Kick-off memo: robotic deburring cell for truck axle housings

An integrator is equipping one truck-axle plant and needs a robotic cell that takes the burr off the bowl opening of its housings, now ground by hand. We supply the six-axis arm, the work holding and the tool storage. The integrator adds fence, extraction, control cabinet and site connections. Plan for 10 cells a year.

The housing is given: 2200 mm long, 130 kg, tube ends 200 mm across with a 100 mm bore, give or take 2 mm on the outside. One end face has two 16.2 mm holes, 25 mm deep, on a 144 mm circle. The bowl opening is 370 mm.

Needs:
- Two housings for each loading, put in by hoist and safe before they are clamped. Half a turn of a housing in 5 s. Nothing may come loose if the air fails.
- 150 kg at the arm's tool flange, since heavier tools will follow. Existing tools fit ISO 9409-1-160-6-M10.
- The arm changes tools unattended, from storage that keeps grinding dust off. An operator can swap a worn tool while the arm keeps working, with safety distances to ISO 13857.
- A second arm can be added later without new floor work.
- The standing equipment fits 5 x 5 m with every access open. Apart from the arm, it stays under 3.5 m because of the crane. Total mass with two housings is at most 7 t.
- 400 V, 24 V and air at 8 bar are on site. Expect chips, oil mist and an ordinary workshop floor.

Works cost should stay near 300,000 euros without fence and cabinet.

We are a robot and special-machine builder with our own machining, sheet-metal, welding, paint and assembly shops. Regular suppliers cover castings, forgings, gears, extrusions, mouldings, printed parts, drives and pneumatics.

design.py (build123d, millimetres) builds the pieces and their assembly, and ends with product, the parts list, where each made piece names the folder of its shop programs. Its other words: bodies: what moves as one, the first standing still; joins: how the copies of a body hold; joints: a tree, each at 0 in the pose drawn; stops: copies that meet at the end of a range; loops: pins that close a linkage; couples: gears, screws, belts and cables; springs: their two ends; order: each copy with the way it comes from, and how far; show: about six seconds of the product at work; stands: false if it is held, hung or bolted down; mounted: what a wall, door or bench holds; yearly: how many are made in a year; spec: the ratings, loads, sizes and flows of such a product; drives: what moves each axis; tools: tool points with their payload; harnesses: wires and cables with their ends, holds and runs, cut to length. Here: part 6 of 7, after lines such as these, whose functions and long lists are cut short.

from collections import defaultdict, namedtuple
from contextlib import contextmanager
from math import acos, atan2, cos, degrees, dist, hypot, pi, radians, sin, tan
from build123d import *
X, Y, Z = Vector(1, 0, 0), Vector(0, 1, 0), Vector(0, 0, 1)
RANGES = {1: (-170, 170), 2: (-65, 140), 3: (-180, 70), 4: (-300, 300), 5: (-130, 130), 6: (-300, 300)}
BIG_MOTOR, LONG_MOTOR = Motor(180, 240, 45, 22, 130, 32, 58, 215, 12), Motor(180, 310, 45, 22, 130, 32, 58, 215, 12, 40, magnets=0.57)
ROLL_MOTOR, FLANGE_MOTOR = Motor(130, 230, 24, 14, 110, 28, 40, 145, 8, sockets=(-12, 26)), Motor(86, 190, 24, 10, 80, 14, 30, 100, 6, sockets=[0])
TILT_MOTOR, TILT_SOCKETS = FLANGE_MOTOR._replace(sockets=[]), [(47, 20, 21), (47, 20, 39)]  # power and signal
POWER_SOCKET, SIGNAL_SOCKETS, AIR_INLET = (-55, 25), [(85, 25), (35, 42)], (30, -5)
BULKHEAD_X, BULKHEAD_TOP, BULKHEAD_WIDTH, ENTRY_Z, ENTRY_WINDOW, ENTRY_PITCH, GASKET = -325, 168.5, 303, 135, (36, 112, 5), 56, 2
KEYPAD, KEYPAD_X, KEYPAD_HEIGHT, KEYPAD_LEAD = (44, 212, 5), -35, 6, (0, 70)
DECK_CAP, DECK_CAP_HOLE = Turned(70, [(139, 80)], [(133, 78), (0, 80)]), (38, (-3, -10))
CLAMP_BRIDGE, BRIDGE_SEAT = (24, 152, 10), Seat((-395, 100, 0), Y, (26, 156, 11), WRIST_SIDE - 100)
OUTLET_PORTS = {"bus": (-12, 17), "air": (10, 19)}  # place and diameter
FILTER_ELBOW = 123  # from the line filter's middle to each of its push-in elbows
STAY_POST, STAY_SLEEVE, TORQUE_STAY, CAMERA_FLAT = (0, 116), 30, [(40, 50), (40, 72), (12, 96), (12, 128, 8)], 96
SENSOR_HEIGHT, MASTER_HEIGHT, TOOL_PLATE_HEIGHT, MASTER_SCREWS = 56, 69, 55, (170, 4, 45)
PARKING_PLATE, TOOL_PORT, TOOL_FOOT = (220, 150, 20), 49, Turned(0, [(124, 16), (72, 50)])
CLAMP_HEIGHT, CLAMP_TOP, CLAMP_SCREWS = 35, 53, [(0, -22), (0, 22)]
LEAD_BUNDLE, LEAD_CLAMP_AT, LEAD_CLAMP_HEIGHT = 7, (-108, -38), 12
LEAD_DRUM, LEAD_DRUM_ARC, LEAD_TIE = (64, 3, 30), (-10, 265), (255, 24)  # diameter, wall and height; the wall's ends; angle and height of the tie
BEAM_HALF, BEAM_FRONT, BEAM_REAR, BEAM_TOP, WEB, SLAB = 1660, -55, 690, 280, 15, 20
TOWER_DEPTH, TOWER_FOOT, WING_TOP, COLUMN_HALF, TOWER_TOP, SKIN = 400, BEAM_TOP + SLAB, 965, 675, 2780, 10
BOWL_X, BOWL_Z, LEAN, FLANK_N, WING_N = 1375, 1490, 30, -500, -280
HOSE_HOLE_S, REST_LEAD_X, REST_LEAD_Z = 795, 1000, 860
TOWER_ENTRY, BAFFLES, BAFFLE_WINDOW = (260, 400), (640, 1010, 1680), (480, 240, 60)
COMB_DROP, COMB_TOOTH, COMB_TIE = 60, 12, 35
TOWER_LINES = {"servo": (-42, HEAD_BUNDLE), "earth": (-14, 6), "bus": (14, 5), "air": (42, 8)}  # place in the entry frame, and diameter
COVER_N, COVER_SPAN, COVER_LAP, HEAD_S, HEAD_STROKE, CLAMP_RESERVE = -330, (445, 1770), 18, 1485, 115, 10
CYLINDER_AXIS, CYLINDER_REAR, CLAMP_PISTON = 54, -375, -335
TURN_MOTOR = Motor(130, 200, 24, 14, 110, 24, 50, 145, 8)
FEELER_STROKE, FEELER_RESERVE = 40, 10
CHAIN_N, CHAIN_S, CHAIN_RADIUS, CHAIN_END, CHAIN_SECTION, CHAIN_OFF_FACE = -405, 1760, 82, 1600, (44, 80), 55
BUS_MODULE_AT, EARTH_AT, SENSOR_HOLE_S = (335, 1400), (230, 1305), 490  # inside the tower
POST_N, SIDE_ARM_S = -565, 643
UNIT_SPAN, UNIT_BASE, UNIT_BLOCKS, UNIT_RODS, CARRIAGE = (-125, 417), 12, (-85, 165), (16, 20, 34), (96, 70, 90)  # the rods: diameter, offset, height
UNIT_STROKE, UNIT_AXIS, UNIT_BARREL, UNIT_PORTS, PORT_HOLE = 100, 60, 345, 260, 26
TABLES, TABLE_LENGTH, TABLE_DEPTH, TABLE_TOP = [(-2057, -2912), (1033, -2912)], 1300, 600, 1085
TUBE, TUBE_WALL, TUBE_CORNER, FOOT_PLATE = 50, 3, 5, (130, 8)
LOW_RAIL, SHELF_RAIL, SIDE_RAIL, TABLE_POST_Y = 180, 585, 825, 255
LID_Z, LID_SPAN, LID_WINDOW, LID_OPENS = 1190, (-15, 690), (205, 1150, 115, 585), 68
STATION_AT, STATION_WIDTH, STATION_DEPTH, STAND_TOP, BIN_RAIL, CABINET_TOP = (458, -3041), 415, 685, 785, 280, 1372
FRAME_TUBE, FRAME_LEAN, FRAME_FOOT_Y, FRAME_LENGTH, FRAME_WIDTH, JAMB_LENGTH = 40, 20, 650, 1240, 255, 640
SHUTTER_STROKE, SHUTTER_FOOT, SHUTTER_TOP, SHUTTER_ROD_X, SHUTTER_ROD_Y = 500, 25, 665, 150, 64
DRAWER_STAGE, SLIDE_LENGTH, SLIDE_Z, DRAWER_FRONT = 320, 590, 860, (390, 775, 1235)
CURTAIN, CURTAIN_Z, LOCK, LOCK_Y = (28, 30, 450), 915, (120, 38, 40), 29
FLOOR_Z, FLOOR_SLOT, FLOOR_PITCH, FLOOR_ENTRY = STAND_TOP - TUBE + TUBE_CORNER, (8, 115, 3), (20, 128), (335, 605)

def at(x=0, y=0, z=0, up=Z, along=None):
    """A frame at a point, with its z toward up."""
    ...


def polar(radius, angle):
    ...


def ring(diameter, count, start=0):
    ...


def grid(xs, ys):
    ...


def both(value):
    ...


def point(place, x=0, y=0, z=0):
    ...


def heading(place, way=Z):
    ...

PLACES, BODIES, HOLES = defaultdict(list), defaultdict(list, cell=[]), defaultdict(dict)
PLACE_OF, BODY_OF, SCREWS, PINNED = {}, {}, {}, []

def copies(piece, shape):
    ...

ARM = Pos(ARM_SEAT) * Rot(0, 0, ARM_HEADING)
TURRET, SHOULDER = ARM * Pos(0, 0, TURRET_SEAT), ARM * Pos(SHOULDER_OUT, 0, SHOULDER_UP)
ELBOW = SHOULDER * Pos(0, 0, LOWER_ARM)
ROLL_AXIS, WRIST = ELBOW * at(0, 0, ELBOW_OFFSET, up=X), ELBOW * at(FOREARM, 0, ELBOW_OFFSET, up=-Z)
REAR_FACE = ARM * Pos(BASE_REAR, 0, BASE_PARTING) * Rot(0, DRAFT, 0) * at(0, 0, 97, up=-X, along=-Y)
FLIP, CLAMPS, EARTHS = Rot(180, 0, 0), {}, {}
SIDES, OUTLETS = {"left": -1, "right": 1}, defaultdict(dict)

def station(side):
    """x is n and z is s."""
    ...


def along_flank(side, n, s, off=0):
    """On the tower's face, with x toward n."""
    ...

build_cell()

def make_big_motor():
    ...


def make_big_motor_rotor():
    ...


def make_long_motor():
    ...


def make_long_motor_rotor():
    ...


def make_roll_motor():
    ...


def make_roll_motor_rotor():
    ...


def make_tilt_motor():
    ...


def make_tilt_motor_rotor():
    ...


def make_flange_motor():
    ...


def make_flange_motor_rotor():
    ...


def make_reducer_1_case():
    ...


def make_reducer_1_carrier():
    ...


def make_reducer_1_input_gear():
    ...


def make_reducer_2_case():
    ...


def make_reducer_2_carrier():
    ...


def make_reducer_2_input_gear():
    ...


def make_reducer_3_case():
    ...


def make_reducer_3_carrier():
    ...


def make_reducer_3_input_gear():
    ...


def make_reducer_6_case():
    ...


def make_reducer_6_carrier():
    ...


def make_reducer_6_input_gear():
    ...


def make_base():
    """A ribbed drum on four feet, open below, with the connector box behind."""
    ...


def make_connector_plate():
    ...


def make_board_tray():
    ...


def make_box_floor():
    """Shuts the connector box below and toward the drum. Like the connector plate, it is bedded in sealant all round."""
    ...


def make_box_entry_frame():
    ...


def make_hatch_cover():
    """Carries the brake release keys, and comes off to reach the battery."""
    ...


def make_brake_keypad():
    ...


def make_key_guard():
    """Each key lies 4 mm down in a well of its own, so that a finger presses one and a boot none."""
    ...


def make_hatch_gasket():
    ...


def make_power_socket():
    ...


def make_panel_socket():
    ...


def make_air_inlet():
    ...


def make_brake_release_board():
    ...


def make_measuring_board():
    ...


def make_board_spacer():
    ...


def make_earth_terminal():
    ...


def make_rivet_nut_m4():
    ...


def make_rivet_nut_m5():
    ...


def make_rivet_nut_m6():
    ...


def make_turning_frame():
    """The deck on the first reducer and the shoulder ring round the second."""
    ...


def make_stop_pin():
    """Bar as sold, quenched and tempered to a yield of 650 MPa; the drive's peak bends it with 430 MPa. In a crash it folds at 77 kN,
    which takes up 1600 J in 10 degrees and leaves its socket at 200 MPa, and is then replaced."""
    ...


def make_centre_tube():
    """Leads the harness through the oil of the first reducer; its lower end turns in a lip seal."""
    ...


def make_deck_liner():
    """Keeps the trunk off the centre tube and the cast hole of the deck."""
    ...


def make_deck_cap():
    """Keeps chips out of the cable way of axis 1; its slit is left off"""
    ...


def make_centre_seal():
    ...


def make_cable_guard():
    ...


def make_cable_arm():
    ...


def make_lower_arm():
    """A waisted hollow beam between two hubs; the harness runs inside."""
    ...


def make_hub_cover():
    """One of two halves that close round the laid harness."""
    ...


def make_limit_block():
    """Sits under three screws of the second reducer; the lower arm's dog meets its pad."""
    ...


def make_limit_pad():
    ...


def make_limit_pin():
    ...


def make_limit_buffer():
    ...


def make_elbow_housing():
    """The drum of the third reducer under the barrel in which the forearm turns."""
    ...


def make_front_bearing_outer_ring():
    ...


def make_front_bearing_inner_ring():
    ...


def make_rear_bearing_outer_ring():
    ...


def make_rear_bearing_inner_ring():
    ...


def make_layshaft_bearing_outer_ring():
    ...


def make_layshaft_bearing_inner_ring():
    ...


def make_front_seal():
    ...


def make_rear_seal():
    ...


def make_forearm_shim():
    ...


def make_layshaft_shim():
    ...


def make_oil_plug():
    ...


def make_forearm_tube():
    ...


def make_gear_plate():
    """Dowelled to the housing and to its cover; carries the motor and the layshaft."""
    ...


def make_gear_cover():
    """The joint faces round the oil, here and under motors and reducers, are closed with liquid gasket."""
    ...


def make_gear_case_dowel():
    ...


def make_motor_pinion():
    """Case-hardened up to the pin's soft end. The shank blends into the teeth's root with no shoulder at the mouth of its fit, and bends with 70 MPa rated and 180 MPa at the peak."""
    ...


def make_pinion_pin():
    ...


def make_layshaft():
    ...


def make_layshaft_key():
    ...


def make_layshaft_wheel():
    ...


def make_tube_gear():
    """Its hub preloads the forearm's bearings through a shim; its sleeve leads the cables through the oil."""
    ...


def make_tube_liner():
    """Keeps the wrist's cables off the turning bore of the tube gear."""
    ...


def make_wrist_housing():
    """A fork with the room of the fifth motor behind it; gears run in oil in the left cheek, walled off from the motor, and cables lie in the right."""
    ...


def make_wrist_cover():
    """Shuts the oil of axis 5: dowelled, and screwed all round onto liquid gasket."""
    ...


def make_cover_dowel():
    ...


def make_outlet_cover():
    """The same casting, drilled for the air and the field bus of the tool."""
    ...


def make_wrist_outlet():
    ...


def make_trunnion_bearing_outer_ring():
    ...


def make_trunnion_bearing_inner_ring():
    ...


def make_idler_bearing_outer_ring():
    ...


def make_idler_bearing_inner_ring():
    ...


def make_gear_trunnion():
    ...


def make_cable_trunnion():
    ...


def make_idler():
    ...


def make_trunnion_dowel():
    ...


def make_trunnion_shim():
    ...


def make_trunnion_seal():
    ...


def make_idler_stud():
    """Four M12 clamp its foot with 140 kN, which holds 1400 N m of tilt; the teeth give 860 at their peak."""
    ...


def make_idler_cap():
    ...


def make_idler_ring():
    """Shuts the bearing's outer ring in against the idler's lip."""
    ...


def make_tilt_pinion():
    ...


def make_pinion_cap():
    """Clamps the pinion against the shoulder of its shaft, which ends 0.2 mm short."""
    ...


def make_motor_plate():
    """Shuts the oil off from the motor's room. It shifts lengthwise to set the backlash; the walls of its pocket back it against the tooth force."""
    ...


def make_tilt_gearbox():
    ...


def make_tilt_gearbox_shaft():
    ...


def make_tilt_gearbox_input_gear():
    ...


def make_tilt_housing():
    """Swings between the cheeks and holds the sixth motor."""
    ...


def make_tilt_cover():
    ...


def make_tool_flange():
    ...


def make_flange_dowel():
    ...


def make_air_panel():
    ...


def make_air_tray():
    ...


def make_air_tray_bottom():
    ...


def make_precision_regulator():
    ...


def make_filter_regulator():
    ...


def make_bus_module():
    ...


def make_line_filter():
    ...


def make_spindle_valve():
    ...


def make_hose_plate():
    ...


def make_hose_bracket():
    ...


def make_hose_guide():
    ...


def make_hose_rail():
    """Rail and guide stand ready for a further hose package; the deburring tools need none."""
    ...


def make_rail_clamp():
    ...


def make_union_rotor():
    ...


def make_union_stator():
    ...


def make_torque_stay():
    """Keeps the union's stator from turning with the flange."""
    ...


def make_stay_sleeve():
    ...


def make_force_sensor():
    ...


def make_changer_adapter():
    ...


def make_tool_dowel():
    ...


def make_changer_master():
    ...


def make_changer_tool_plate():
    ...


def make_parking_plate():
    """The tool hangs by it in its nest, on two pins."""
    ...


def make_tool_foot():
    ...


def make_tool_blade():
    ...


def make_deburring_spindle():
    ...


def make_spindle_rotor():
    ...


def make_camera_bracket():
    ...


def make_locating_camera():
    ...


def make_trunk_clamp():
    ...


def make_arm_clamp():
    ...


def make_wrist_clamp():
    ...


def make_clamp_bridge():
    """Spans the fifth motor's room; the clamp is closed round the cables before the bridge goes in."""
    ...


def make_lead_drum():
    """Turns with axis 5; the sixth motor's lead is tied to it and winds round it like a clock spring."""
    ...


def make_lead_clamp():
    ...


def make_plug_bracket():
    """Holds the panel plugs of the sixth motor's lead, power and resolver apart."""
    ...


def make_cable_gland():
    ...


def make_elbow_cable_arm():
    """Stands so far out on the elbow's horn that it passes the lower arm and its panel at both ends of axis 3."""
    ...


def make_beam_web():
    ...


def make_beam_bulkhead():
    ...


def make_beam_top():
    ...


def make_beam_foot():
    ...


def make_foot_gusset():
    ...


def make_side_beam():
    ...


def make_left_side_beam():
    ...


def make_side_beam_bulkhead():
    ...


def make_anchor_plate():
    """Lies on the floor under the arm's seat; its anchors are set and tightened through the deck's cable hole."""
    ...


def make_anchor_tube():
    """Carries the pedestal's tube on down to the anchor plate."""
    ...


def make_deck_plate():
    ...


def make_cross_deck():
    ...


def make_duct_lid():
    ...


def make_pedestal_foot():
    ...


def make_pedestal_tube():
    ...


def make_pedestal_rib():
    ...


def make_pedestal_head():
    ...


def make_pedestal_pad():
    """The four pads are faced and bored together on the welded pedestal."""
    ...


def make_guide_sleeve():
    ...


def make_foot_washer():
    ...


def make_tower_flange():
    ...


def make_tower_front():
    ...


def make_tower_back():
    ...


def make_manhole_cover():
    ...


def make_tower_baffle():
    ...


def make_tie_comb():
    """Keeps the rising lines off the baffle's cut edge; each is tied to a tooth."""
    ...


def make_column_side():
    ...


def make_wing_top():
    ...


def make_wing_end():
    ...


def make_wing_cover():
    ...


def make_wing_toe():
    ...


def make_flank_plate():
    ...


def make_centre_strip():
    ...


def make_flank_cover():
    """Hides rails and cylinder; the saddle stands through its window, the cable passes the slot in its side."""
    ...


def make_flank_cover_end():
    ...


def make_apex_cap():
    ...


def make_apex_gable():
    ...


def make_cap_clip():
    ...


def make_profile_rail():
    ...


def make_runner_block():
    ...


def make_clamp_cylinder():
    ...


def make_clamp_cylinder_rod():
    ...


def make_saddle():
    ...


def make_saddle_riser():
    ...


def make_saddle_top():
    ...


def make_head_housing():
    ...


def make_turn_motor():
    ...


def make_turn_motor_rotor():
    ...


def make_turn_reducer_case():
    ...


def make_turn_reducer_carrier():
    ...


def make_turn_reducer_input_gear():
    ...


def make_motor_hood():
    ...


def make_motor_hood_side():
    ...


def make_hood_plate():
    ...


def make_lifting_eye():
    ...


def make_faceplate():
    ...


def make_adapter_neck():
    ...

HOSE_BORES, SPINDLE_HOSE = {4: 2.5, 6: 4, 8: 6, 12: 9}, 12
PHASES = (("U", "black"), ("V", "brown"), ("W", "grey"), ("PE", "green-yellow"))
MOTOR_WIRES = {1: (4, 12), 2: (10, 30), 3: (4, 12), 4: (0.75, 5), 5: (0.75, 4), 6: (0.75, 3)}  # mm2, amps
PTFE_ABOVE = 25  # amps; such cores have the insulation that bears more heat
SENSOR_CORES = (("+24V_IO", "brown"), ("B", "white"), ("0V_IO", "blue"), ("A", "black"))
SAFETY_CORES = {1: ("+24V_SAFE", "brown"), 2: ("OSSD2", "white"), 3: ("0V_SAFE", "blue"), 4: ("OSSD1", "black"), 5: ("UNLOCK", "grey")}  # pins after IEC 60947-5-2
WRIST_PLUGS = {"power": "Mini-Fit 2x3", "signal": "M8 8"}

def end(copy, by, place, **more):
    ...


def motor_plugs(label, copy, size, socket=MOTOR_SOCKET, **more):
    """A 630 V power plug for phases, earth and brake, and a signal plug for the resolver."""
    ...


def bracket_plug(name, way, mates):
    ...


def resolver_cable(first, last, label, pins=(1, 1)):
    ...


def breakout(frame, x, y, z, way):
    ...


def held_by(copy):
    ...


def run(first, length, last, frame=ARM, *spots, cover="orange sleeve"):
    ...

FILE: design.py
def arm_harness():
    rear, boards = REAR_FACE * Pos(*POWER_SOCKET, -16) * FLIP, PLACE_OF["Measuring board-1"]
    ends = {"power": end("Power socket-1", "ferrule", rear, pins={str(k + 1): point(rear, 9 * (k // 4 - 3), 8 * (k % 4 - 1.5)) for k in range(28)}),
            "earth": port(EARTHS["earth"], "ferrule", Pos(0, 0, 16)),
            "signal": end("Panel socket-1", "solder", PLACE_OF["Panel socket-1"] * Pos(0, 0, -14) * FLIP, pitch=3),
            "bus in": end("Panel socket-2", "solder", PLACE_OF["Panel socket-2"] * Pos(0, 0, -14) * FLIP, pitch=3),
            "bus out": end("Bus module-3", "M12 4", PLACE_OF["Bus module-3"] * Pos(14, -13, 37), exit=heading(ARM), after="Bus module-3"),
            "air in": end("Air inlet-1", "fitting", PLACE_OF["Air inlet-1"] * Pos(0, 0, -14) * FLIP),
            "air out": end("Filter regulator-1", "fitting", PLACE_OF["Filter regulator-1"] * at(-50, 32, 30, up=-X), after="Filter regulator-1"),
            "spindle air": end("Spindle valve-1", "fitting", PLACE_OF["Spindle valve-1"] * at(-18, 0, 22, up=-X), after="Spindle valve-1"),
            "lock air": port("Precision regulator-5", "fitting", at(27, 15, 28, up=X), after="Precision regulator-5"),
            "tool bus": end("Bus module-3", "M12 4", PLACE_OF["Bus module-3"] * Pos(-42, 13, 37), exit=heading(ARM), after="Bus module-3", keyed="labels"),
            "elbow fork": {"by": "splice", "body": "elbow", **breakout(ELBOW, -225, -116, 335, -X)},
            "outlet": port("Wrist outlet-1", "M12 4", Pos(OUTLET_PORTS["bus"][0], 0) * FLIP), "outlet air": port("Wrist outlet-1", "fitting", Pos(OUTLET_PORTS["air"][0], 0) * FLIP),
            "supply": {"board": "Brake release board-1", "ref": "J1"}, "brakes": {"board": "Brake release board-1", "ref": "J2"},
            "link": end("Measuring board-1", "Micro-Fit 2x2", boards * Pos(-43, -15, 16)),
            **{f"r{axis}": end("Measuring board-1", "M8 8", boards * Pos(*spot, 16), keyed="labels") for axis, spot in enumerate(grid((-20, 5, 30), (-25, -5)), 1)},
            **motor_plugs(1, "Big motor-2", BIG_MOTOR), **motor_plugs(2, "Long motor-1", LONG_MOTOR), **motor_plugs(3, "Big motor-1", BIG_MOTOR),
            **motor_plugs(4, "Roll motor-1", ROLL_MOTOR, exit=heading(ARM, -X)),
            **{name: port("Tilt motor-1", by, at(*spot, up=X, along=Z)) for name, by, spot in zip(("motor5", "resolver5"), WRIST_PLUGS.values(), TILT_SOCKETS)},
            "motor6": bracket_plug("power", -X, "Flange motor lead.power"), "resolver6": bracket_plug("signal", -X, "Flange motor lead.signal")}
    holds = {**{name: held_by(copy) for name, copy in CLAMPS.items()},
             "resolvers": breakout(ARM, -375, -35, 140, X), "mains": breakout(ARM, -385, 35, 140, X), "floor": breakout(ARM, -200, 25, 138, (3 * X + Y).normalized()),
             **{name: {"by": "Box entry frame-1", **breakout(PLACE_OF["Box entry frame-1"], 0, y, 5, Z)} for name, y in zip(("mains entry", "resolver entry"), both(ENTRY_PITCH / 2))},
             "fork 2": breakout(TURRET, 38, -30, 213, Y), "fork 4": breakout(ELBOW, -215, 130, 58, (X + Y).normalized()),
             "panel fork": breakout(SHOULDER, -20, -285, 530, Z), "turret fork": breakout(TURRET, -20, -235, 112, -Y),
             "barrel": {"tie": "Hose plate-1", "after": "Hose guide-1", **breakout(ELBOW, 42, -114, 300, -X)},
             "lower fork": breakout(ELBOW, -262, -120, 130, -Z), "wrist fork": breakout(WRIST, -350, BRIDGE_SEAT.floor[1] - CLAMP_HEIGHT, 0, X)}
    runs = [*[run(f"r{axis}", length, "resolvers", cover=None) for axis, length in enumerate((150, 145, 125, 120, 100, 95), 1)],
            run("power", 225, "mains", cover="braid"), run("supply", 130, "mains", cover=None), run("brakes", 130, "mains", cover="braid"),
            run("resolvers", 58, "resolver entry"), run("resolver entry", 140, "floor"),
            run("mains", 66, "mains entry"), run("mains entry", 125, "floor"), run("floor", 225, "base"),
            run("base", 950, "deck", ARM, (115, 75, 115), (150, -35, 85), (65, -85, 90), (10, -25, 150), (0, 0, 270), (*DECK_CAP_HOLE[1], 455)), run("deck", 108, "turret fork"),
            run("turret fork", 295, "motor1", TURRET, (-103, -300, 120)), run("turret fork", 215, "resolver1", TURRET, (-85, -268, 135), cover=None),
            run("turret fork", 360, "fork 2", TURRET, (10, -280, 160), (35, -190, 205)), run("fork 2", 205, "motor2", TURRET, (60, 75, 255)), run("fork 2", 245, "resolver2", TURRET, (65, 65, 295), cover=None),
            run("turret fork", 150, "outrigger"), run("outrigger", 635, "shoulder hub", SHOULDER, (-290, -510, -170), (-170, -550, -100), (-45, -490, -25)),
            run("shoulder hub", 578, "panel fork", SHOULDER, (0, -272, 110)), run("panel fork", 493, "elbow hub", SHOULDER, (0, -278, 865)),
            *[run("panel fork", length, name, SHOULDER, (x, -222, z), cover=None) for name, length, x, z in
              (("air out", 230, -41, 627), ("bus out", 280, -28, 626), ("spindle air", 285, -39, 637), ("lock air", 235, -30, 622), ("tool bus", 290, -25, 634))],
            run("bus in", 250, "mains", cover=None), run("air in", 252, "mains", cover=None), run("earth", 225, "mains", cover=None),
            run("elbow hub", 760, "elbow", ELBOW, (30, -500, 12), (160, -580, 58), (295, -490, 107), (323, -340, 118)),
            run("elbow", 435, "barrel", ELBOW, (305, -150, 135), (240, -122, 205), (160, -118, 280)), run("barrel", 172, "gear plate"), run("gear plate", 112, "elbow fork"),
            run("elbow fork", 230, "lower fork", ELBOW, (-275, -125, 260)), run("lower fork", 250, "motor3", ELBOW, (-240, -60, -5)),
            run("lower fork", 205, "resolver3", ELBOW, (-232, -62, 38), cover=None), run("fork 4", 185, "motor4"), run("fork 4", 200, "resolver4", cover=None),
            run("lower fork", 300, "fork 4", ELBOW, (-266, -20, 58)), run("elbow fork", 130, "gear cover", ELBOW, (-268, -118, 308)),
            run("gear cover", 910, "wrist", ELBOW, (-252, -9, 208), (-150, 0, 200), (200, 0, 200), (330, -46, 200), (405, -50, 200)),
            run("wrist", 45, "wrist fork"), run("wrist fork", 175, "motor5", WRIST, (-308, 85, -8), (-335, 108, -18), cover=None),
            run("wrist fork", 195, "resolver5", WRIST, (-312, 95, -10), (-345, 125, -20), cover=None),
            run("wrist fork", 165, "motor6", WRIST, (-285, 97, 26), cover=None), run("wrist fork", 142, "resolver6", WRIST, (-290, 100, 16), cover=None),
            run("wrist fork", 128, "outlet", WRIST, (-305, 66, -20), (-270, 80, -14), cover=None), run("wrist fork", 165, "outlet air", cover=None)]
    wires = [[net, f"power.{25 + k}", f"supply.{k + 1}", f"0.75 mm2 flex {colour}", 2.6] for k, (net, colour) in enumerate((("+24V", "red"), ("GND", "blue"), ("LIFT", "white")))]
    wires.append(["PE", "power.28", "earth.1", "10 mm2 flex 600 V green-yellow", 0])
    cables = [sensor_cable("bus in", "bus out", "arm bus"), *hoses("air in", "air out", [SPINDLE_HOSE]),
              sensor_cable("tool bus", "outlet", "tool bus"), *hoses("spindle air", "elbow fork", [SPINDLE_HOSE]), *hoses("elbow fork", "outlet air", [6] * 4), *hoses("lock air", "outlet air", [4])]
    for axis, (size, amps) in MOTOR_WIRES.items():
        for k, (phase, colour) in enumerate(PHASES, 1):
            live = phase != "PE"
            wires.append([f"{phase}{axis}" if live else phase, f"power.{4 * axis - 4 + k}", f"motor{axis}.{k}", f"{size} mm2 {'PTFE flex' if amps > PTFE_ABOVE else 'flex'} 600 V {colour}", amps * live])
        wires += [[f"BRAKE{axis}", f"brakes.{2 * axis - 1}", f"motor{axis}.5", "AWG22 PTFE red", 0.5], ["GND", f"brakes.{2 * axis}", f"motor{axis}.6", "AWG22 PTFE blue", 0.5]]
        cables.append(resolver_cable(f"r{axis}", f"resolver{axis}", axis))
    link = {name: ends.pop(name) for name in ("signal", "link")}
    serial = [[net, str(k), str(k), colour, 0.3] for k, (net, colour) in enumerate((("+24V_LOGIC", "brown"), ("0V_LOGIC", "white"), ("DATA+", "green"), ("DATA-", "yellow")), 1)]
    return [{"name": "Arm", "after": "@wrist clamp", "ends": ends, "holds": holds, "runs": runs, "wires": wires, "cables": cables},
            {"name": "Serial link", "after": "Measuring board-1", "ends": link, "runs": [run("signal", 125, "link", cover=None)],
             "cables": [{"kind": "4x0.25 screened twisted-pair cable", "d": 4.5, "from": "signal", "to": "link", "cores": serial}]}]


def base_leads():
    """The earth strap from the base to its connector plate, and the keypad's lead, which is long enough to lift the hatch."""
    keys = ["ENABLE", "GND", *[f"KEY{axis}" for axis in RANGES]]
    return [{"name": "Earth strap", "after": "@connector unit", "ends": {name: port(EARTHS[name], "ferrule", Pos(0, 0, 16)) for name in ("strap", "plate")},
             "runs": [run("strap", 190, "plate", cover=None)], "wires": [["PE", "strap.1", "plate.1", "10 mm2 flex green-yellow", 0]]},
            {"name": "Keypad lead", "after": "@wrist clamp", "runs": [run("board", 240, "keys", ARM, (-490, 105, 150))],
             "ends": {"board": {"board": "Brake release board-1", "ref": "J3"}, "keys": port("Brake keypad-1", "JST XH 8", Pos(*KEYPAD_LEAD) * FLIP)},
             "wires": [[net, f"board.{pin}", f"keys.{pin}", "AWG26 600 V white", 0.01] for pin, net in enumerate(keys, 1)]}]


def flange_motor_lead():
    """The sixth motor comes with its lead, which passes the hollow trunnion without twisting, and bends in one turn from the drum to the cheek's clamp."""
    leads = [(phase if phase == "PE" else f"{phase}6", f"0.5 mm2 PTFE 600 V {colour}", 3 * (phase != "PE")) for phase, colour in PHASES]
    leads += [("BRAKE6", "AWG26 PTFE red", 0.5), ("GND", "AWG26 PTFE blue", 0.5)]
    mouth, spool = WRIST * at(0, FLANGE_MOTOR.flats / 2 + 2, up=Y), PLACE_OF["Lead drum-1"]
    coil = [(*polar(radius, 90 * k), 8 + 4 * k) for k, radius in enumerate((50, 58, 56, 47), -1)]
    return {"name": "Flange motor lead", "after": "@wrist clamp",
            "ends": {"power": bracket_plug("power", X, "Arm.motor6"), "signal": bracket_plug("signal", X, "Arm.resolver6"),
                     "motor": end("Flange motor-1", "lead", mouth, pins={str(k): point(mouth, *spot) for k, spot in enumerate(ring(9, 14), 1)})},
            "holds": {"cheek": {"by": "Lead clamp-1", **breakout(PLACE_OF["Lead clamp-1"], 0, 0, LEAD_CLAMP_HEIGHT, X)},
                      "drum": {"tie": "Lead drum-1", **breakout(spool * Rot(0, 0, LEAD_TIE[0]), (LEAD_DRUM[0] + LEAD_BUNDLE) / 2, 0, LEAD_TIE[1], Y)}},
            "runs": [run("power", 92, "cheek", cover=None), run("signal", 76, "cheek", cover=None), run("cheek", 420, "drum", spool, *coil, cover="braid"),
                     run("drum", 160, "motor", spool, (17, -22, 20), (10, 0, 0), (2, 2, -35), cover="braid")],
            "wires": [[net, f"power.{k}", f"motor.{k}", wire, amps] for k, (net, wire, amps) in enumerate(leads, 1)], "cables": [resolver_cable("signal", "motor", 6, (1, 7))]}


def hoses(first, last, sizes=(6, 6)):
    return [{"kind": f"PU hose {d}x{HOSE_BORES[d]}", "d": d, "finish": "light grey plastic", "from": first, "to": last} for d in sizes]


def sensor_cable(first, last, label):
    cores = [[net if "_IO" in net else f"{label} {net}", str(k), str(k), colour, 0.4] for k, (net, colour) in enumerate(SENSOR_CORES, 1)]
    return {"kind": "4x0.25 screened twisted-pair robot cable", "d": 4.7, "from": first, "to": last, "cores": cores}


def port(copy, by, place, **more):
    return end(copy, by, PLACE_OF[copy] * place, **more)


def air_line(name, first, length, last, sizes=(8,), way=()):
    return {"name": name, "ends": {"from": first, "to": last}, "runs": [run("from", length, "to", *way, cover=None)], "cables": hoses("from", "to", sizes)}


def bus_line(name, first, length, last, way=(), label=None):
    return {**air_line(name, first, length, last, way=way), "cables": [sensor_cable("from", "to", label or name)]}

def tool_services():
    """Over axis 5 by a plugged jumper, over axis 6 by the rotary union, and on to what the flange carries."""
    def rim(by, angle):
        return port("Union rotor-1", by, Rot(0, 0, angle) * at(100, 0, 42, up=X))

    def jumper(line, name, by, shift, length, **more):
        outlet, union = port("Wrist outlet-1", by, at(22, -shift, 22, up=X)), port("Union stator-1", by, at(31 - shift, STAY_POST[1], 15, up=Y))
        return line(name, outlet, length, union, way=(WRIST, (-40, 205, shift), (110, 255, shift - 20), (200, 225, shift - 31)), **more)

    return [jumper(bus_line, "Wrist jumper", "M12 4", 10, 620, label="tool bus"), jumper(air_line, "Wrist hoses", "fitting", -9, 670, sizes=(SPINDLE_HOSE, 4)),
            air_line("Changer hoses", rim("fitting", 110), 230, port("Changer master-1", "fitting", Rot(0, 0, 110) * at(85, 0, 45, up=X)), (SPINDLE_HOSE, 4)),
            bus_line("Force sensor lead", rim("mould", 75), 155, port("Force sensor-1", "M12 4", at(115, 30, 30, up=Y)), label="tool bus"),
            bus_line("Changer lead", rim("mould", 90), 220, port("Changer master-1", "M12 4", at(105, 45, 45, up=Y), keyed="labels"), label="tool bus"),
            bus_line("Camera lead", rim("mould", 150), 250, port("Locating camera-1", "M12 4", FLIP), label="tool bus")]


def tower_riser(side, line, baffles=2):
    """The cabinet's end, the holds and the runs of a line that comes in by the entry frame and is tied to each baffle that it passes."""
    frame, (y, diameter) = f"Tower entry frame-{(side + 3) // 2}", TOWER_LINES[line]
    x, edge = side * (TOWER_ENTRY[0] + y), (TOWER_DEPTH + BAFFLE_WINDOW[1] - diameter) / 2 - 4
    holds = {"inlet": {"by": frame, **breakout(PLACE_OF[frame], 0, y, 5, -Z)},
             **{f"baffle {k}": {"tie": f"Tie comb-{2 * k - (side < 0)}", **breakout(Location(), x, edge, z + SKIN - COMB_TIE, Z)} for k, z in enumerate(BAFFLES[:baffles], 1)}}
    runs = [run(first, length, last, cover=None) for first, length, last in zip(["cabinet", *holds], (11, 265, 372, 672), holds)]
    return port(frame, "open", Pos(0, y, 16) * FLIP), holds, runs


def tower_supply(name, side, line, length, unit, **contents):
    cabinet, holds, runs = tower_riser(side, line)
    return {"name": name, "ends": {"cabinet": cabinet, "unit": unit}, "holds": holds, "runs": runs + [run("baffle 2", length, "unit", cover=None)], **contents}


def tower_supplies(number, name, side):
    """Air, field bus and earth come in by the entry frame at the foot of the tower's back."""
    def back_of(label):
        copy, place = OUTLETS[side][label]
        return end(copy, "fitting", place)

    terminal, inlet, oil = (OUTLETS[side][label][0] for label in ("ports", "air inlet", "oil air"))
    earth = tower_supply(f"{name} earth", side, "earth", 500, port(f"Earth terminal-{number}", "ferrule", Pos(0, 0, 16)),
                         wires=[["PE", "cabinet.1", "unit.1", "10 mm2 flex green-yellow", 0]])
    air = [tower_supply(f"{name} air supply", side, "air", 430, back_of("air inlet"), cables=hoses("cabinet", "unit", [8])),
           air_line(f"{name} valve air", port(inlet, "fitting", at(-27, 0, 22, up=-X)), 81, port(terminal, "fitting", at(60, 100, 22, up=X))),
           air_line(f"{name} oil valve air", port(terminal, "fitting", at(60, -45, 22, up=X)), 81, port(oil, "fitting", at(-27, 0, 22, up=-X)), [6]),
           air_line(f"{name} oiler air", back_of("oil air"), 245 if side > 0 else 475, back_of("oiler"), [6])]
    bus = tower_supply(f"{name} field bus", side, "bus", 550, end(f"Bus module-{number}", "M12 4", bus_socket(side, -42, -13), keyed="B coding"),
                       cables=[sensor_cable("cabinet", "unit", f"{name} field bus")])
    return [earth, bus, *[{**line, "after": oil} for line in air[:3]], air[3]]


def bus_socket(side, out, up):
    return at(side * (BUS_MODULE_AT[0] + out), SKIN + 37, BUS_MODULE_AT[1] + up, up=Y)


def tube_sensor_lead(number, name, side):
    """Along the back of the side arm, in a bow that takes its stroke, and into the tower under the linear unit."""
    arm, bush, frame = f"Side arm-{number}", f"Lead bush-{number}", along_flank(side, POST_N, SIDE_ARM_S)
    return {"name": f"{name} tube sensor lead", "cables": [sensor_cable("unit", "bus", f"{name} tube sensor")],
            "ends": {"unit": port(f"Tube sensor-{number}", "mould", at(-32, 0, 8, up=-X)),
                     "bus": end(f"Bus module-{number}", "M12 4", bus_socket(side, 14, 13), keyed="labels", fitted_in_place=True)},
            "holds": {"bush": {"by": bush, **breakout(PLACE_OF[bush], 0, 0, 2, -Z)},
                      **{hold: {"tie": arm, **breakout(frame, n, 0, CARRIAGE[2] - 3, X)} for hold, n in (("outer", 400), ("inner", 200))}},
            "runs": [run("unit", 125, "outer", cover=None), run("outer", 201, "inner", cover=None),
                     run("inner", 410, "bush", frame, (110, -side * 60, 85), (40, -side * 190, 110), cover=None), run("bush", 470, "bus", cover=None)]}


def cylinder_lines(name, side, label, cylinder, ports, length, way):
    """Two hoses and the lead of the position switches, from the back of the valve terminal to the back of a cylinder."""
    terminal, outlet = OUTLETS[side][label]

    def ends(plug, by, shift, **more):
        return end(terminal, plug, outlet * Pos(shift, 0), **more), length, port(cylinder, by, ports * Pos(0, shift) * FLIP)

    lines = [air_line(f"{name} {label} hoses", *ends("fitting", "fitting", -6), (6, 6), way), bus_line(f"{name} {label} switches", *ends("M8 4", "mould", 7, keyed="labels"), way)]
    return [{**line, "after": terminal} for line in lines]


def tower_harnesses(number, name, side):
    """Inside the tower: the hoses that open, close and unlock the clamp, the lead of its switches, and those from the units on the tower's face."""
    def inside(*spots):
        return [Location(), *[(side * x, y, z) for x, y, z in spots]]

    units, module, cylinder = OUTLETS[side], f"Bus module-{number}", f"Clamp cylinder-{number}"
    terminal, ports = units["ports"]
    x, y, z = point(station(1), FLANK_N - SLAB / 2, 0, HOSE_HOLE_S)
    harnesses = [{"name": f"{name} clamp hoses", "after": terminal, "cables": hoses("valves", "cylinder", (6, 6, 6)),
                  "ends": {"valves": end(terminal, "fitting", ports), "cylinder": port(cylinder, "fitting", at(side * 8, 0, CYLINDER_REAR, up=-Z), after=cylinder)},
                  "runs": [run("valves", 1215, "cylinder", *inside((335, 190, 1250), (335, 230, 1690), (x, y + 8, z)), cover=None)]},
                 bus_line(f"{name} clamp switches", port(cylinder, "mould", at(-side * 14, 0, CYLINDER_REAR, up=-Z), after=cylinder), 800,
                          end(module, "M12 4", bus_socket(side, -14, -13), keyed="labels"), inside((x, y - 14, z), (360, 170, 1690)))]
    harnesses += cylinder_lines(name, side, "vee", f"Vee cylinder-{number}", Location(), 1490 if side > 0 else 1380, inside((480, 150, 890), (COLUMN_HALF, y, REST_LEAD_Z - 12), (1380, y, 560)))
    harnesses += cylinder_lines(name, side, "side arm", f"Linear unit-{number}", Pos(UNIT_PORTS, 0), 1195 if side > 0 else 1135, inside((400, 140, 1150), (440, 130, 1690), (435, 100, 1930)))
    sockets = {"feeler": (42, -13, 1275), "valves": (14, -13, 345), "buttons": (42, 13, 230), "gauge": (-14, 13, 335), "probe": (-42, 13, 240)}
    to_rest, (feeler, back) = [(COLUMN_HALF, y, REST_LEAD_Z), (REST_LEAD_X, y, WING_TOP - 5)], units["feeler"]
    hose = air_line(f"{name} feeler hose", end(terminal, "fitting", units["feeler air"][1]), 1085 if side > 0 else 985, end(feeler, "fitting", back * Pos(0, 6)),
                    [4], inside((480, 170, 920), *to_rest))
    harnesses.append({**hose, "after": f"Tower entry frame-{number}"})
    for label, (out, up, length) in sockets.items():
        copy, place = units[label]
        spots = [*to_rest[::-1], (500, y, 1010), (440, 160, 1330)] if label == "feeler" else []
        socket = end(module, "M12 4", bus_socket(side, out, up), keyed="labels")
        harnesses.append(bus_line(f"{name} {label} lead", end(copy, "mould", place), length, socket, inside(*spots)))
    return harnesses


def table_supplies(number):
    """Air comes in by the table's own regulator, the field bus through the lower grommet of the valve box."""
    terminal, regulator, floor = f"Valve terminal-{number + 2}", f"Precision regulator-{number + 5}", Pos(*TABLES[number - 1])
    air = end(f"Table long rail-{2 * number}", "open", floor * Pos(258, TABLE_DEPTH - TUBE - 6, LOW_RAIL - 20))
    bus = end(f"Table leg-{4 * number - 3}", "open", floor * Pos(-5, 41, 120))
    valve_air = air_line(f"Table valve air {number}", port(regulator, "fitting", Pos(0, -18) * FLIP), 58, port(terminal, "fitting", at(60, 100, 22, up=X)))
    return [air_line(f"Table air {number}", air, 185, port(regulator, "fitting", at(27, 0, 22, up=X)), way=[floor, (258, 525, 229)]),
            {**valve_air, "after": regulator},
            bus_line(f"Table bus {number}", bus, 610, port(terminal, "M12 4", Pos(-30, 110, 68), keyed="B coding", after=terminal), [floor, (-38, 86, 265), (5, 101, 313)])]


def table_harness(number, corner):
    """Two pairs of hoses and the lead of the lid's switches, from the valve box up the front leg and along the top rail."""
    floor, terminal, cylinders = Pos(*corner), f"Valve terminal-{number + 2}", [f"Lid cylinder-{2 * number - k}" for k in (1, 0)]
    rail_z = TABLE_TOP - TUBE - 7
    return {"name": f"Lid hoses {number}", "cables": hoses("valves", "cylinder 1") + hoses("valves", "cylinder 2") + [sensor_cable("switches", "node", f"lid {number}")],
            "ends": {"valves": end(terminal, "fitting", PLACE_OF[terminal] * Pos(-30, -140, 62), after=terminal),
                     "node": port(terminal, "M12 4", Pos(0, 85, 68), after=terminal, keyed="labels"), "switches": port(cylinders[0], "mould", at(0, -20, 80, up=-Y)),
                     **{f"cylinder {k}": end(copy, "fitting", PLACE_OF[copy] * at(0, -22.5, 43, up=-Y)) for k, copy in enumerate(cylinders, 1)}},
            "holds": {"leg": {"tie": f"Table leg-{4 * number - 3}", **breakout(floor, 40, TUBE + 8, 700, Z)},
                      **{f"rail {k}": {"tie": f"Table top rail-{number}", **breakout(floor, x, 35, rail_z, X)} for k, x in enumerate((240, 650, 1060), 1)}},
            "runs": [run("valves", 470, "leg", floor, (46, 75, 486), cover=None), run("leg", 275, "cylinder 1", floor, (68, 85, 830), cover=None),
                     run("node", 640, "leg", floor, (85, 130, 400), (48, 81, 486), cover=None), run("leg", 300, "switches", floor, (62, 75, 860), cover=None),
                     run("leg", 455, "rail 1", floor, (70, 58, 830), (110, 40, 985), cover=None), run("rail 1", 411, "rail 2", cover=None), run("rail 2", 411, "rail 3", cover=None),
                     run("rail 3", 305, "cylinder 2", floor, (1205, 70, 930), cover=None)]}


def station_harness():
    """The shutter's hoses and the lead of its cylinder's switches, from the far table's valve box."""
    floor, terminal = Pos(*STATION_AT), "Valve terminal-4"
    slant = floor * Pos(0, FRAME_FOOT_Y, STAND_TOP) * Rot(FRAME_LEAN, 0, 0)
    return {"name": "Drawer station", "cables": hoses("valves", "cylinder") + [sensor_cable("switches", "node", "shutter cylinder")],
            "ends": {"valves": end(terminal, "fitting", PLACE_OF[terminal] * Pos(30, -86, 62), after=terminal), "node": end(terminal, "M12 4", PLACE_OF[terminal] * Pos(30, 110, 68), after=terminal, keyed="labels"),
                     "cylinder": end("Shutter cylinder-1", "fitting", PLACE_OF["Shutter cylinder-1"] * at(16, 0, 15, up=X)),
                     "switches": port("Shutter cylinder-1", "mould", at(14, 0, 45, up=X))},
            "holds": {"box": breakout(Pos(*TABLES[1]), -30, 95, 400, -X), "leg": {"tie": "Station leg-2", **breakout(floor, STATION_WIDTH + 9, STATION_DEPTH - 20, 560, Z)},
                      "stay": {"by": "tape", "on": "Frame stay-1", **breakout(slant, FRAME_WIDTH + 8, 12, 1100, -Z)},
                      "lintel": {"by": "tape", "on": "Frame lintel-1", **breakout(slant, 345, 12, JAMB_LENGTH + 8, X)},
                      "jamb": {"by": "tape", "on": "Frame jamb-1", **breakout(slant, STATION_WIDTH + 8, 12, 540, -Z)}},
            "runs": [run("valves", 280, "box", cover=None), run("node", 550, "box", Pos(*TABLES[1]), (170, 300, 440), (110, 115, 410), cover=None), run("box", 560, "leg", floor, (470, 450, 390), cover=None),
                     run("leg", 790, "jamb", cover=None), run("jamb", 182, "lintel", slant, (424, 12, 646), cover=None), run("lintel", 502, "stay", slant, (289, 12, 694), (272, 12, 800), cover=None),
                     run("stay", 260, "cylinder", slant, (262, 58, 1235), cover=None), run("stay", 225, "switches", slant, (255, 52, 1205), cover=None)]}


def safety_harness():
    """The drawer station's guards, each on two channels to the safety controller in the cabinet; their plugs pass the grommet in the floor."""
    floor, inside, rail_z = Pos(*STATION_AT), STATION_WIDTH - TUBE, STAND_TOP - TUBE / 2
    units = {"sender": port("Curtain sender-1", "M8 4", at(0, CURTAIN[2] / 2, CURTAIN[1] / 2, up=Y)),
             "receiver": port("Curtain receiver-1", "M8 4", at(0, CURTAIN[2] / 2, CURTAIN[1] / 2, up=Y)),
             "lock": port("Drawer lock-1", "M8 5", at(25, LOCK[1] / 2, 12, up=Y)), "shutter": port("Shutter switch-1", "M8 4", at(0, -15, 9, up=-Y)),
             "barrier": port("Safety switch-1", "mould", at(-104, 0, 11, up=-X))}
    cables = []
    for k, name in enumerate(units):
        cores = {pin: SAFETY_CORES[pin] for pin in {"sender": (1, 3), "lock": (1, 2, 3, 4, 5)}.get(name, (1, 2, 3, 4))}
        cables.append({"kind": f"{len(cores)}x0.34 cable", "d": 4.7, "from": "cabinet", "to": name,
                       "cores": [[net if "_SAFE" in net else f"{name} {net}", str(5 * k + pin), str(pin), colour, 0.4] for pin, (net, colour) in cores.items()]})
    holds = {"leg": {"tie": "Station leg-2", **breakout(floor, inside - 7, STATION_DEPTH - 42, 620, Z)}, "grate": breakout(floor, *FLOOR_ENTRY, FLOOR_Z + 8, Z),
             "rear rail": {"by": "tape", "on": "Station cross rail-3", **breakout(floor, 150, STATION_DEPTH - TUBE - 4, rail_z, -X)},
             "outside": {"by": "tape", "on": "Station cross rail-3", **breakout(floor, 120, STATION_DEPTH + 3, rail_z - 10, -X)},
             "side rail": {"by": "tape", "on": "Station side rail-4", **breakout(floor, inside - 3, 300, rail_z, -Y)},
             **{name: {"by": "tape", "on": f"Station side rail-{k}", **breakout(floor, x, 220, STAND_TOP + 4, -Y)} for name, k, x in (("left", 2, TUBE / 2), ("right", 4, inside + TUBE / 2))}}
    ways = [("cabinet", 530, "leg", (358, 696, 330)), ("leg", 142, "grate"), ("grate", 100, "shutter"), ("grate", 330, "side rail", (340, 560, 778)), ("side rail", 280, "lock"),
            ("grate", 470, "right", (345, 606, 785), (368, 604, 797), (390, 560, 795)), ("right", 210, "receiver"),
            ("grate", 210, "rear rail", (295, 612, 778)), ("rear rail", 525, "left", (70, 620, 785), (45, 606, 796), (25, 560, 795)), ("left", 210, "sender"),
            ("leg", 325, "outside", (300, 690, 715)), ("outside", 480, "barrier", (-12, 690, 775), (-8, 620, 850))]
    return {"name": "Drawer guards", "ends": {"cabinet": end("Station leg-2", "open", floor * Pos(inside + 15, STATION_DEPTH + 8, 120)), **units}, "holds": holds,
            "runs": [run(first, length, last, floor, *spots, cover="ties" if first == "cabinet" else None) for first, length, last, *spots in ways], "cables": cables}


def tool_hose(number):
    """From the changer's air ports to the spindle's turbine and centring."""
    plate, spindle = f"Changer tool plate-{number}", f"Deburring spindle-{number}"
    line = air_line(f"Tool hose {number}", port(plate, "fitting", Pos(TOOL_PORT, 0, TOOL_PLATE_HEIGHT)), 250, port(spindle, "fitting", at(10, 19, 38, up=-Z)), (SPINDLE_HOSE, 4))
    return {**line, "after": spindle}


def panel_lines():
    """From the filter regulator, a thin hose to the precision regulator and a wide one through the line filter to the spindle valve; and the valve's lead."""
    chain = [("Filter regulator-1", at(-26, -26, 40, up=-X), 192, "Precision regulator-5", at(27, -13, 28, up=X), 6, []),
             ("Filter regulator-1", at(-26, -5, 28, up=-X), 295, "Line filter-1", at(-FILTER_ELBOW, -11, 26, up=-Y), SPINDLE_HOSE, [(90, 585, 44), (30, 635, 46), (-50, 682, 36)]),
             ("Line filter-1", at(FILTER_ELBOW, -11, 26, up=-Y), 25, "Spindle valve-1", at(-9, 14, 26, up=Y), SPINDLE_HOSE, [])]
    lines = [air_line(f"Panel hose {k}", port(first, "fitting", outlet), length, port(last, "fitting", inlet), [size], [PLACE_OF["Air panel-1"], *spots])
             for k, (first, outlet, length, last, inlet, size, spots) in enumerate(chain, 1)]
    output = port("Bus module-3", "M12 4", Pos(42, 13, 37), exit=heading(ARM), keyed="labels")
    return lines + [bus_line("Spindle valve lead", output, 210, port("Spindle valve-1", "mould", at(-18, -7, 9, up=-X)))]


def all_harnesses():
    harnesses = [*arm_harness(), *base_leads(), *panel_lines(), *tool_services(), flange_motor_lead(), station_harness(), safety_harness()]
    harnesses += [tool_hose(k + 1) for k in range(len(PLACES["Deburring spindle"]))]
    for number, (side, corner) in enumerate(zip(SIDES.items(), TABLES), 1):
        tower = [positioner_harness(number, *side), *tower_harnesses(number, *side), *tower_supplies(number, *side), tube_sensor_lead(number, *side)]
        harnesses += [{"after": f"Axle housing-{number}", **harness} for harness in tower]
        harnesses += [table_harness(number, corner), *table_supplies(number)]
    return harnesses


def positioner_harness(number, name, side):
    """Motor cable and resolver cable run unbroken from the cabinet through tower, chain and saddle to the plugs in the head."""
    frame, chain, links, entry = station(side), f"Cable chain-{number}", f"Chain end-{number}", f"Cable entry frame-{number}"
    front = -side * (TOWER_DEPTH / 2 + CHAIN_OFF_FACE)
    leads = [(phase, colour, 5 * (phase != "PE")) for phase, colour in PHASES] + [("BRAKE", "red", 0.5), ("0V", "blue", 0.5)]
    cabinet, holds, riser = tower_riser(side, "servo", len(BAFFLES))
    return {"name": f"{name} positioner", "after": chain,
            "ends": {"cabinet": cabinet, **motor_plugs("", f"Turn motor-{number}", TURN_MOTOR, 35, fitted_in_place=True)},
            "holds": {**holds, "entry": {"by": entry, **breakout(PLACE_OF[entry], 0, ENTRY_PITCH / 2, 5, Z)}, "fork": breakout(frame, -300, 0, HEAD_S + 5, X),
                      **{hold: {"tie": copy, **breakout(frame, CHAIN_N + n, front, CHAIN_END + 7, Z)} for hold, copy, n in zip(("fixed", "moving"), (chain, links), both(CHAIN_RADIUS - 7))}},
            "runs": [*riser, run("baffle 3", 610, "entry", cover=None),
                     run("entry", 635, "fixed", PLACE_OF[entry], (0, 110, 85), cover=None), {**run("fixed", 540, "moving", cover=None), "chain": True},
                     run("moving", 440, "fork", frame, (-350, front, 1520), (-392, -side * 190, HEAD_S), (-392, -side * 70, HEAD_S), cover=None),
                     run("fork", 175, "motor", cover=None), run("fork", 175, "resolver", cover=None)],
            "cables": [{"kind": "6x0.75 screened 600 V servo robot cable", "d": 9, "from": "cabinet", "to": "motor",
                        "cores": [[net if net == "PE" else f"{net} {name}", str(k), str(k), colour, amps] for k, (net, colour, amps) in enumerate(leads, 1)]},
                       resolver_cable("cabinet", "resolver", f" {name}", (7, 1))]}



APPROACH, RETREAT = (-3.2, 45.5, -40.2, -35, 34, 0), (-1.8, 46.7, -41.6, -35, 34, 72)
LIFTED, OVER_TABLE, OVER_NEST = (30, 0, -15, 0, 60, 0), (131, -5, -15, 0, 110, -72), (131, -7.5, 18.7, 0, 78.8, -72)
ROUND_THE_BOWL = [(-6.4, 56.1, -55.4, -35, 29, 0), (-5.7, 59.4, -57.9, -29, 21, 9), (-4.6, 68, -66.7, -27, 18, 18), (-4.2, 77.2, -77.4, -29, 21, 27), (-4, 81, -82.5, -35, 29, 36),
                  (-4.1, 76.7, -77.1, -41, 37, 45), (-4.7, 68.3, -67.7, -43, 40, 54), (-5, 60.8, -60.3, -41, 37, 63), (-5.1, 57.5, -57.3, -35, 29, 72)]


def arm_move(angles, seconds, others):
    return {"move": {**{f"axis {axis}": angle for axis, angle in enumerate(angles, 1)}, **others}, "seconds": seconds}


SHOW = [{"move": {f"{name} feeler": FEELER_STROKE for name in SIDES}, "seconds": 0.2},
        arm_move(APPROACH, 1.1, {"left turn": 30, "right turn": 60, "left side arm": UNIT_STROKE, "drawer stage": DRAWER_STAGE, "drawer": DRAWER_STAGE}),
        *[{**arm_move(angles, 0.25, {"bur": 120 * k, "right turn": 60 + 12 * k}), "steady": True} for k, angles in enumerate(ROUND_THE_BOWL, 1)],
        arm_move(RETREAT, 0.3, {"right turn": 180}),
        arm_move(LIFTED, 0.7, {"left turn": 0, "right side arm": UNIT_STROKE, "far table lid": LID_OPENS / 3}),
        arm_move(OVER_TABLE, 1.1, {"far table lid": LID_OPENS, "shutter": SHUTTER_STROKE * 2 / 3}),
        arm_move(OVER_NEST, 0.6, {"shutter": SHUTTER_STROKE})]

if __name__ == "__main__":
    assembly = Compound(children=[
        *copies("Big motor", make_big_motor()),  # Big motor
        *copies("Big motor rotor", make_big_motor_rotor()),  # Big motor rotor
        *copies("Long motor", make_long_motor()),  # Long motor
        *copies("Long motor rotor", make_long_motor_rotor()),  # Long motor rotor
        *copies("Roll motor", make_roll_motor()),  # Roll motor
        *copies("Roll motor rotor", make_roll_motor_rotor()),  # Roll motor rotor
        *copies("Tilt motor", make_tilt_motor()),  # Tilt motor
        *copies("Tilt motor rotor", make_tilt_motor_rotor()),  # Tilt motor rotor
        *copies("Flange motor", make_flange_motor()),  # Flange motor
        *copies("Flange motor rotor", make_flange_motor_rotor()),  # Flange motor rotor
        *copies("Reducer 1 case", make_reducer_1_case()),  # Reducer 1 case
        *copies("Reducer 1 carrier", make_reducer_1_carrier()),  # Reducer 1 carrier
        *copies("Reducer 1 input gear", make_reducer_1_input_gear()),  # Reducer 1 input gear
        *copies("Reducer 2 case", make_reducer_2_case()),  # Reducer 2 case
        *copies("Reducer 2 carrier", make_reducer_2_carrier()),  # Reducer 2 carrier
        *copies("Reducer 2 input gear", make_reducer_2_input_gear()),  # Reducer 2 input gear
        *copies("Reducer 3 case", make_reducer_3_case()),  # Reducer 3 case
        *copies("Reducer 3 carrier", make_reducer_3_carrier()),  # Reducer 3 carrier
        *copies("Reducer 3 input gear", make_reducer_3_input_gear()),  # Reducer 3 input gear
        *copies("Reducer 6 case", make_reducer_6_case()),  # Reducer 6 case
        *copies("Reducer 6 carrier", make_reducer_6_carrier()),  # Reducer 6 carrier
        *copies("Reducer 6 input gear", make_reducer_6_input_gear()),  # Reducer 6 input gear
        *copies("Base", make_base()),  # Base
        *copies("Connector plate", make_connector_plate()),  # Connector plate
        *copies("Board tray", make_board_tray()),  # Board tray
        *copies("Box floor", make_box_floor()),  # Box floor
        *copies("Box entry frame", make_box_entry_frame()),  # Box entry frame
        *copies("Hatch cover", make_hatch_cover()),  # Hatch cover
        *copies("Brake keypad", make_brake_keypad()),  # Brake keypad
        *copies("Key guard", make_key_guard()),  # Key guard
        *copies("Hatch gasket", make_hatch_gasket()),  # Hatch gasket
        *copies("Power socket", make_power_socket()),  # Power socket
        *copies("Panel socket", make_panel_socket()),  # Panel socket
        *copies("Air inlet", make_air_inlet()),  # Air inlet
        *copies("Brake release board", make_brake_release_board()),  # Brake release board
        *copies("Measuring board", make_measuring_board()),  # Measuring board
        *copies("Board spacer", make_board_spacer()),  # Board spacer
        *copies("Earth terminal", make_earth_terminal()),  # Earth terminal
        *copies("Rivet nut M4", make_rivet_nut_m4()),  # Rivet nut M4
        *copies("Rivet nut M5", make_rivet_nut_m5()),  # Rivet nut M5
        *copies("Rivet nut M6", make_rivet_nut_m6()),  # Rivet nut M6
        *copies("Turning frame", make_turning_frame()),  # Turning frame
        *copies("Stop pin", make_stop_pin()),  # Stop pin
        *copies("Centre tube", make_centre_tube()),  # Centre tube
        *copies("Deck liner", make_deck_liner()),  # Deck liner
        *copies("Deck cap", make_deck_cap()),  # Deck cap
        *copies("Centre seal", make_centre_seal()),  # Centre seal
        *copies("Cable guard", make_cable_guard()),  # Cable guard
        *copies("Cable arm", make_cable_arm()),  # Cable arm
        *copies("Lower arm", make_lower_arm()),  # Lower arm
        *copies("Hub cover", make_hub_cover()),  # Hub cover
        *copies("Limit block", make_limit_block()),  # Limit block
        *copies("Limit pad", make_limit_pad()),  # Limit pad
        *copies("Limit pin", make_limit_pin()),  # Limit pin
        *copies("Limit buffer", make_limit_buffer()),  # Limit buffer
        *copies("Elbow housing", make_elbow_housing()),  # Elbow housing
        *copies("Front bearing outer ring", make_front_bearing_outer_ring()),  # Front bearing outer ring
        *copies("Front bearing inner ring", make_front_bearing_inner_ring()),  # Front bearing inner ring
        *copies("Rear bearing outer ring", make_rear_bearing_outer_ring()),  # Rear bearing outer ring
        *copies("Rear bearing inner ring", make_rear_bearing_inner_ring()),  # Rear bearing inner ring
        *copies("Layshaft bearing outer ring", make_layshaft_bearing_outer_ring()),  # Layshaft bearing outer ring
        *copies("Layshaft bearing inner ring", make_layshaft_bearing_inner_ring()),  # Layshaft bearing inner ring
        *copies("Front seal", make_front_seal()),  # Front seal
        *copies("Rear seal", make_rear_seal()),  # Rear seal
        *copies("Forearm shim", make_forearm_shim()),  # Forearm shim
        *copies("Layshaft shim", make_layshaft_shim()),  # Layshaft shim
        *copies("Oil plug", make_oil_plug()),  # Oil plug
        *copies("Forearm tube", make_forearm_tube()),  # Forearm tube
        *copies("Gear plate", make_gear_plate()),  # Gear plate
        *copies("Gear cover", make_gear_cover()),  # Gear cover
        *copies("Gear case dowel", make_gear_case_dowel()),  # Gear case dowel
        *copies("Motor pinion", make_motor_pinion()),  # Motor pinion
        *copies("Pinion pin", make_pinion_pin()),  # Pinion pin
        *copies("Layshaft", make_layshaft()),  # Layshaft
        *copies("Layshaft key", make_layshaft_key()),  # Layshaft key
        *copies("Layshaft wheel", make_layshaft_wheel()),  # Layshaft wheel
        *copies("Tube gear", make_tube_gear()),  # Tube gear
        *copies("Tube liner", make_tube_liner()),  # Tube liner
        *copies("Wrist housing", make_wrist_housing()),  # Wrist housing
        *copies("Wrist cover", make_wrist_cover()),  # Wrist cover
        *copies("Cover dowel", make_cover_dowel()),  # Cover dowel
        *copies("Outlet cover", make_outlet_cover()),  # Outlet cover
        *copies("Wrist outlet", make_wrist_outlet()),  # Wrist outlet
        *copies("Trunnion bearing outer ring", make_trunnion_bearing_outer_ring()),  # Trunnion bearing outer ring
        *copies("Trunnion bearing inner ring", make_trunnion_bearing_inner_ring()),  # Trunnion bearing inner ring
        *copies("Idler bearing outer ring", make_idler_bearing_outer_ring()),  # Idler bearing outer ring
        *copies("Idler bearing inner ring", make_idler_bearing_inner_ring()),  # Idler bearing inner ring
        *copies("Gear trunnion", make_gear_trunnion()),  # Gear trunnion
        *copies("Cable trunnion", make_cable_trunnion()),  # Cable trunnion
        *copies("Idler", make_idler()),  # Idler
        *copies("Trunnion dowel", make_trunnion_dowel()),  # Trunnion dowel
        *copies("Trunnion shim", make_trunnion_shim()),  # Trunnion shim
        *copies("Trunnion seal", make_trunnion_seal()),  # Trunnion seal
        *copies("Idler stud", make_idler_stud()),  # Idler stud
        *copies("Idler cap", make_idler_cap()),  # Idler cap
        *copies("Idler ring", make_idler_ring()),  # Idler ring
        *copies("Tilt pinion", make_tilt_pinion()),  # Tilt pinion
        *copies("Pinion cap", make_pinion_cap()),  # Pinion cap
        *copies("Motor plate", make_motor_plate()),  # Motor plate
        *copies("Tilt gearbox", make_tilt_gearbox()),  # Tilt gearbox
        *copies("Tilt gearbox shaft", make_tilt_gearbox_shaft()),  # Tilt gearbox shaft
        *copies("Tilt gearbox input gear", make_tilt_gearbox_input_gear()),  # Tilt gearbox input gear
        *copies("Tilt housing", make_tilt_housing()),  # Tilt housing
        *copies("Tilt cover", make_tilt_cover()),  # Tilt cover
        *copies("Tool flange", make_tool_flange()),  # Tool flange

        *copies("Flange dowel", make_flange_dowel()),  # Flange dowel
        *copies("Air panel", make_air_panel()),  # Air panel
        *copies("Air tray", make_air_tray()),  # Air tray
        *copies("Air tray bottom", make_air_tray_bottom()),  # Air tray bottom
        *copies("Precision regulator", make_precision_regulator()),  # Precision regulator
        *copies("Filter regulator", make_filter_regulator()),  # Filter regulator
        *copies("Bus module", make_bus_module()),  # Bus module
        *copies("Line filter", make_line_filter()),  # Line filter
        *copies("Spindle valve", make_spindle_valve()),  # Spindle valve
        *copies("Hose plate", make_hose_plate()),  # Hose plate
        *copies("Hose bracket", make_hose_bracket()),  # Hose bracket
        *copies("Hose guide", make_hose_guide()),  # Hose guide
        *copies("Hose rail", make_hose_rail()),  # Hose rail
        *copies("Rail clamp", make_rail_clamp()),  # Rail clamp
        *copies("Union rotor", make_union_rotor()),  # Union rotor
        *copies("Union stator", make_union_stator()),  # Union stator
        *copies("Torque stay", make_torque_stay()),  # Torque stay
        *copies("Stay sleeve", make_stay_sleeve()),  # Stay sleeve
        *copies("Force sensor", make_force_sensor()),  # Force sensor
        *copies("Changer adapter", make_changer_adapter()),  # Changer adapter
        *copies("Tool dowel", make_tool_dowel()),  # Tool dowel
        *copies("Changer master", make_changer_master()),  # Changer master
        *copies("Changer tool plate", make_changer_tool_plate()),  # Changer tool plate
        *copies("Parking plate", make_parking_plate()),  # Parking plate
        *copies("Tool foot", make_tool_foot()),  # Tool foot
        *copies("Tool blade", make_tool_blade()),  # Tool blade
        *copies("Deburring spindle", make_deburring_spindle()),  # Deburring spindle
        *copies("Spindle rotor", make_spindle_rotor()),  # Spindle rotor
        *copies("Camera bracket", make_camera_bracket()),  # Camera bracket
        *copies("Locating camera", make_locating_camera()),  # Locating camera
        *copies("Trunk clamp", make_trunk_clamp()),  # Trunk clamp
        *copies("Arm clamp", make_arm_clamp()),  # Arm clamp
        *copies("Wrist clamp", make_wrist_clamp()),  # Wrist clamp
        *copies("Clamp bridge", make_clamp_bridge()),  # Clamp bridge
        *copies("Lead drum", make_lead_drum()),  # Lead drum
        *copies("Lead clamp", make_lead_clamp()),  # Lead clamp
        *copies("Plug bracket", make_plug_bracket()),  # Plug bracket
        *copies("Cable gland", make_cable_gland()),  # Cable gland
        *copies("Elbow cable arm", make_elbow_cable_arm()),  # Elbow cable arm
        *copies("Beam web", make_beam_web()),  # Beam web
        *copies("Beam bulkhead", make_beam_bulkhead()),  # Beam bulkhead
        *copies("Beam top", make_beam_top()),  # Beam top
        *copies("Beam foot", make_beam_foot()),  # Beam foot
        *copies("Foot gusset", make_foot_gusset()),  # Foot gusset
        *copies("Side beam", make_side_beam()),  # Side beam
        *copies("Left side beam", make_left_side_beam()),  # Left side beam
        *copies("Side beam bulkhead", make_side_beam_bulkhead()),  # Side beam bulkhead
        *copies("Anchor plate", make_anchor_plate()),  # Anchor plate
        *copies("Anchor tube", make_anchor_tube()),  # Anchor tube
        *copies("Deck plate", make_deck_plate()),  # Deck plate
        *copies("Cross deck", make_cross_deck()),  # Cross deck
        *copies("Duct lid", make_duct_lid()),  # Duct lid
        *copies("Pedestal foot", make_pedestal_foot()),  # Pedestal foot
        *copies("Pedestal tube", make_pedestal_tube()),  # Pedestal tube
        *copies("Pedestal rib", make_pedestal_rib()),  # Pedestal rib
        *copies("Pedestal head", make_pedestal_head()),  # Pedestal head
        *copies("Pedestal pad", make_pedestal_pad()),  # Pedestal pad
        *copies("Guide sleeve", make_guide_sleeve()),  # Guide sleeve
        *copies("Foot washer", make_foot_washer()),  # Foot washer
        *copies("Tower flange", make_tower_flange()),  # Tower flange
        *copies("Tower front", make_tower_front()),  # Tower front
        *copies("Tower back", make_tower_back()),  # Tower back
        *copies("Manhole cover", make_manhole_cover()),  # Manhole cover
        *copies("Tower baffle", make_tower_baffle()),  # Tower baffle
        *copies("Tie comb", make_tie_comb()),  # Tie comb
        *copies("Column side", make_column_side()),  # Column side
        *copies("Wing top", make_wing_top()),  # Wing top
        *copies("Wing end", make_wing_end()),  # Wing end
        *copies("Wing cover", make_wing_cover()),  # Wing cover
        *copies("Wing toe", make_wing_toe()),  # Wing toe
        *copies("Flank plate", make_flank_plate()),  # Flank plate
        *copies("Centre strip", make_centre_strip()),  # Centre strip
        *copies("Flank cover", make_flank_cover()),  # Flank cover
        *copies("Flank cover end", make_flank_cover_end()),  # Flank cover end
        *copies("Apex cap", make_apex_cap()),  # Apex cap
        *copies("Apex gable", make_apex_gable()),  # Apex gable
        *copies("Cap clip", make_cap_clip()),  # Cap clip
        *copies("Profile rail", make_profile_rail()),  # Profile rail
        *copies("Runner block", make_runner_block()),  # Runner block
        *copies("Clamp cylinder", make_clamp_cylinder()),  # Clamp cylinder
        *copies("Clamp cylinder rod", make_clamp_cylinder_rod()),  # Clamp cylinder rod
        *copies("Saddle", make_saddle()),  # Saddle
        *copies("Saddle riser", make_saddle_riser()),  # Saddle riser
        *copies("Saddle top", make_saddle_top()),  # Saddle top
        *copies("Head housing", make_head_housing()),  # Head housing
        *copies("Turn motor", make_turn_motor()),  # Turn motor
        *copies("Turn motor rotor", make_turn_motor_rotor()),  # Turn motor rotor
        *copies("Turn reducer case", make_turn_reducer_case()),  # Turn reducer case
        *copies("Turn reducer carrier", make_turn_reducer_carrier()),  # Turn reducer carrier
        *copies("Turn reducer input gear", make_turn_reducer_input_gear()),  # Turn reducer input gear
        *copies("Motor hood", make_motor_hood()),  # Motor hood
        *copies("Motor hood side", make_motor_hood_side()),  # Motor hood side
        *copies("Hood plate", make_hood_plate()),  # Hood plate
        *copies("Lifting eye", make_lifting_eye()),  # Lifting eye
        *copies("Faceplate", make_faceplate()),  # Faceplate
        *copies("Adapter neck", make_adapter_neck()),  # Adapter neck
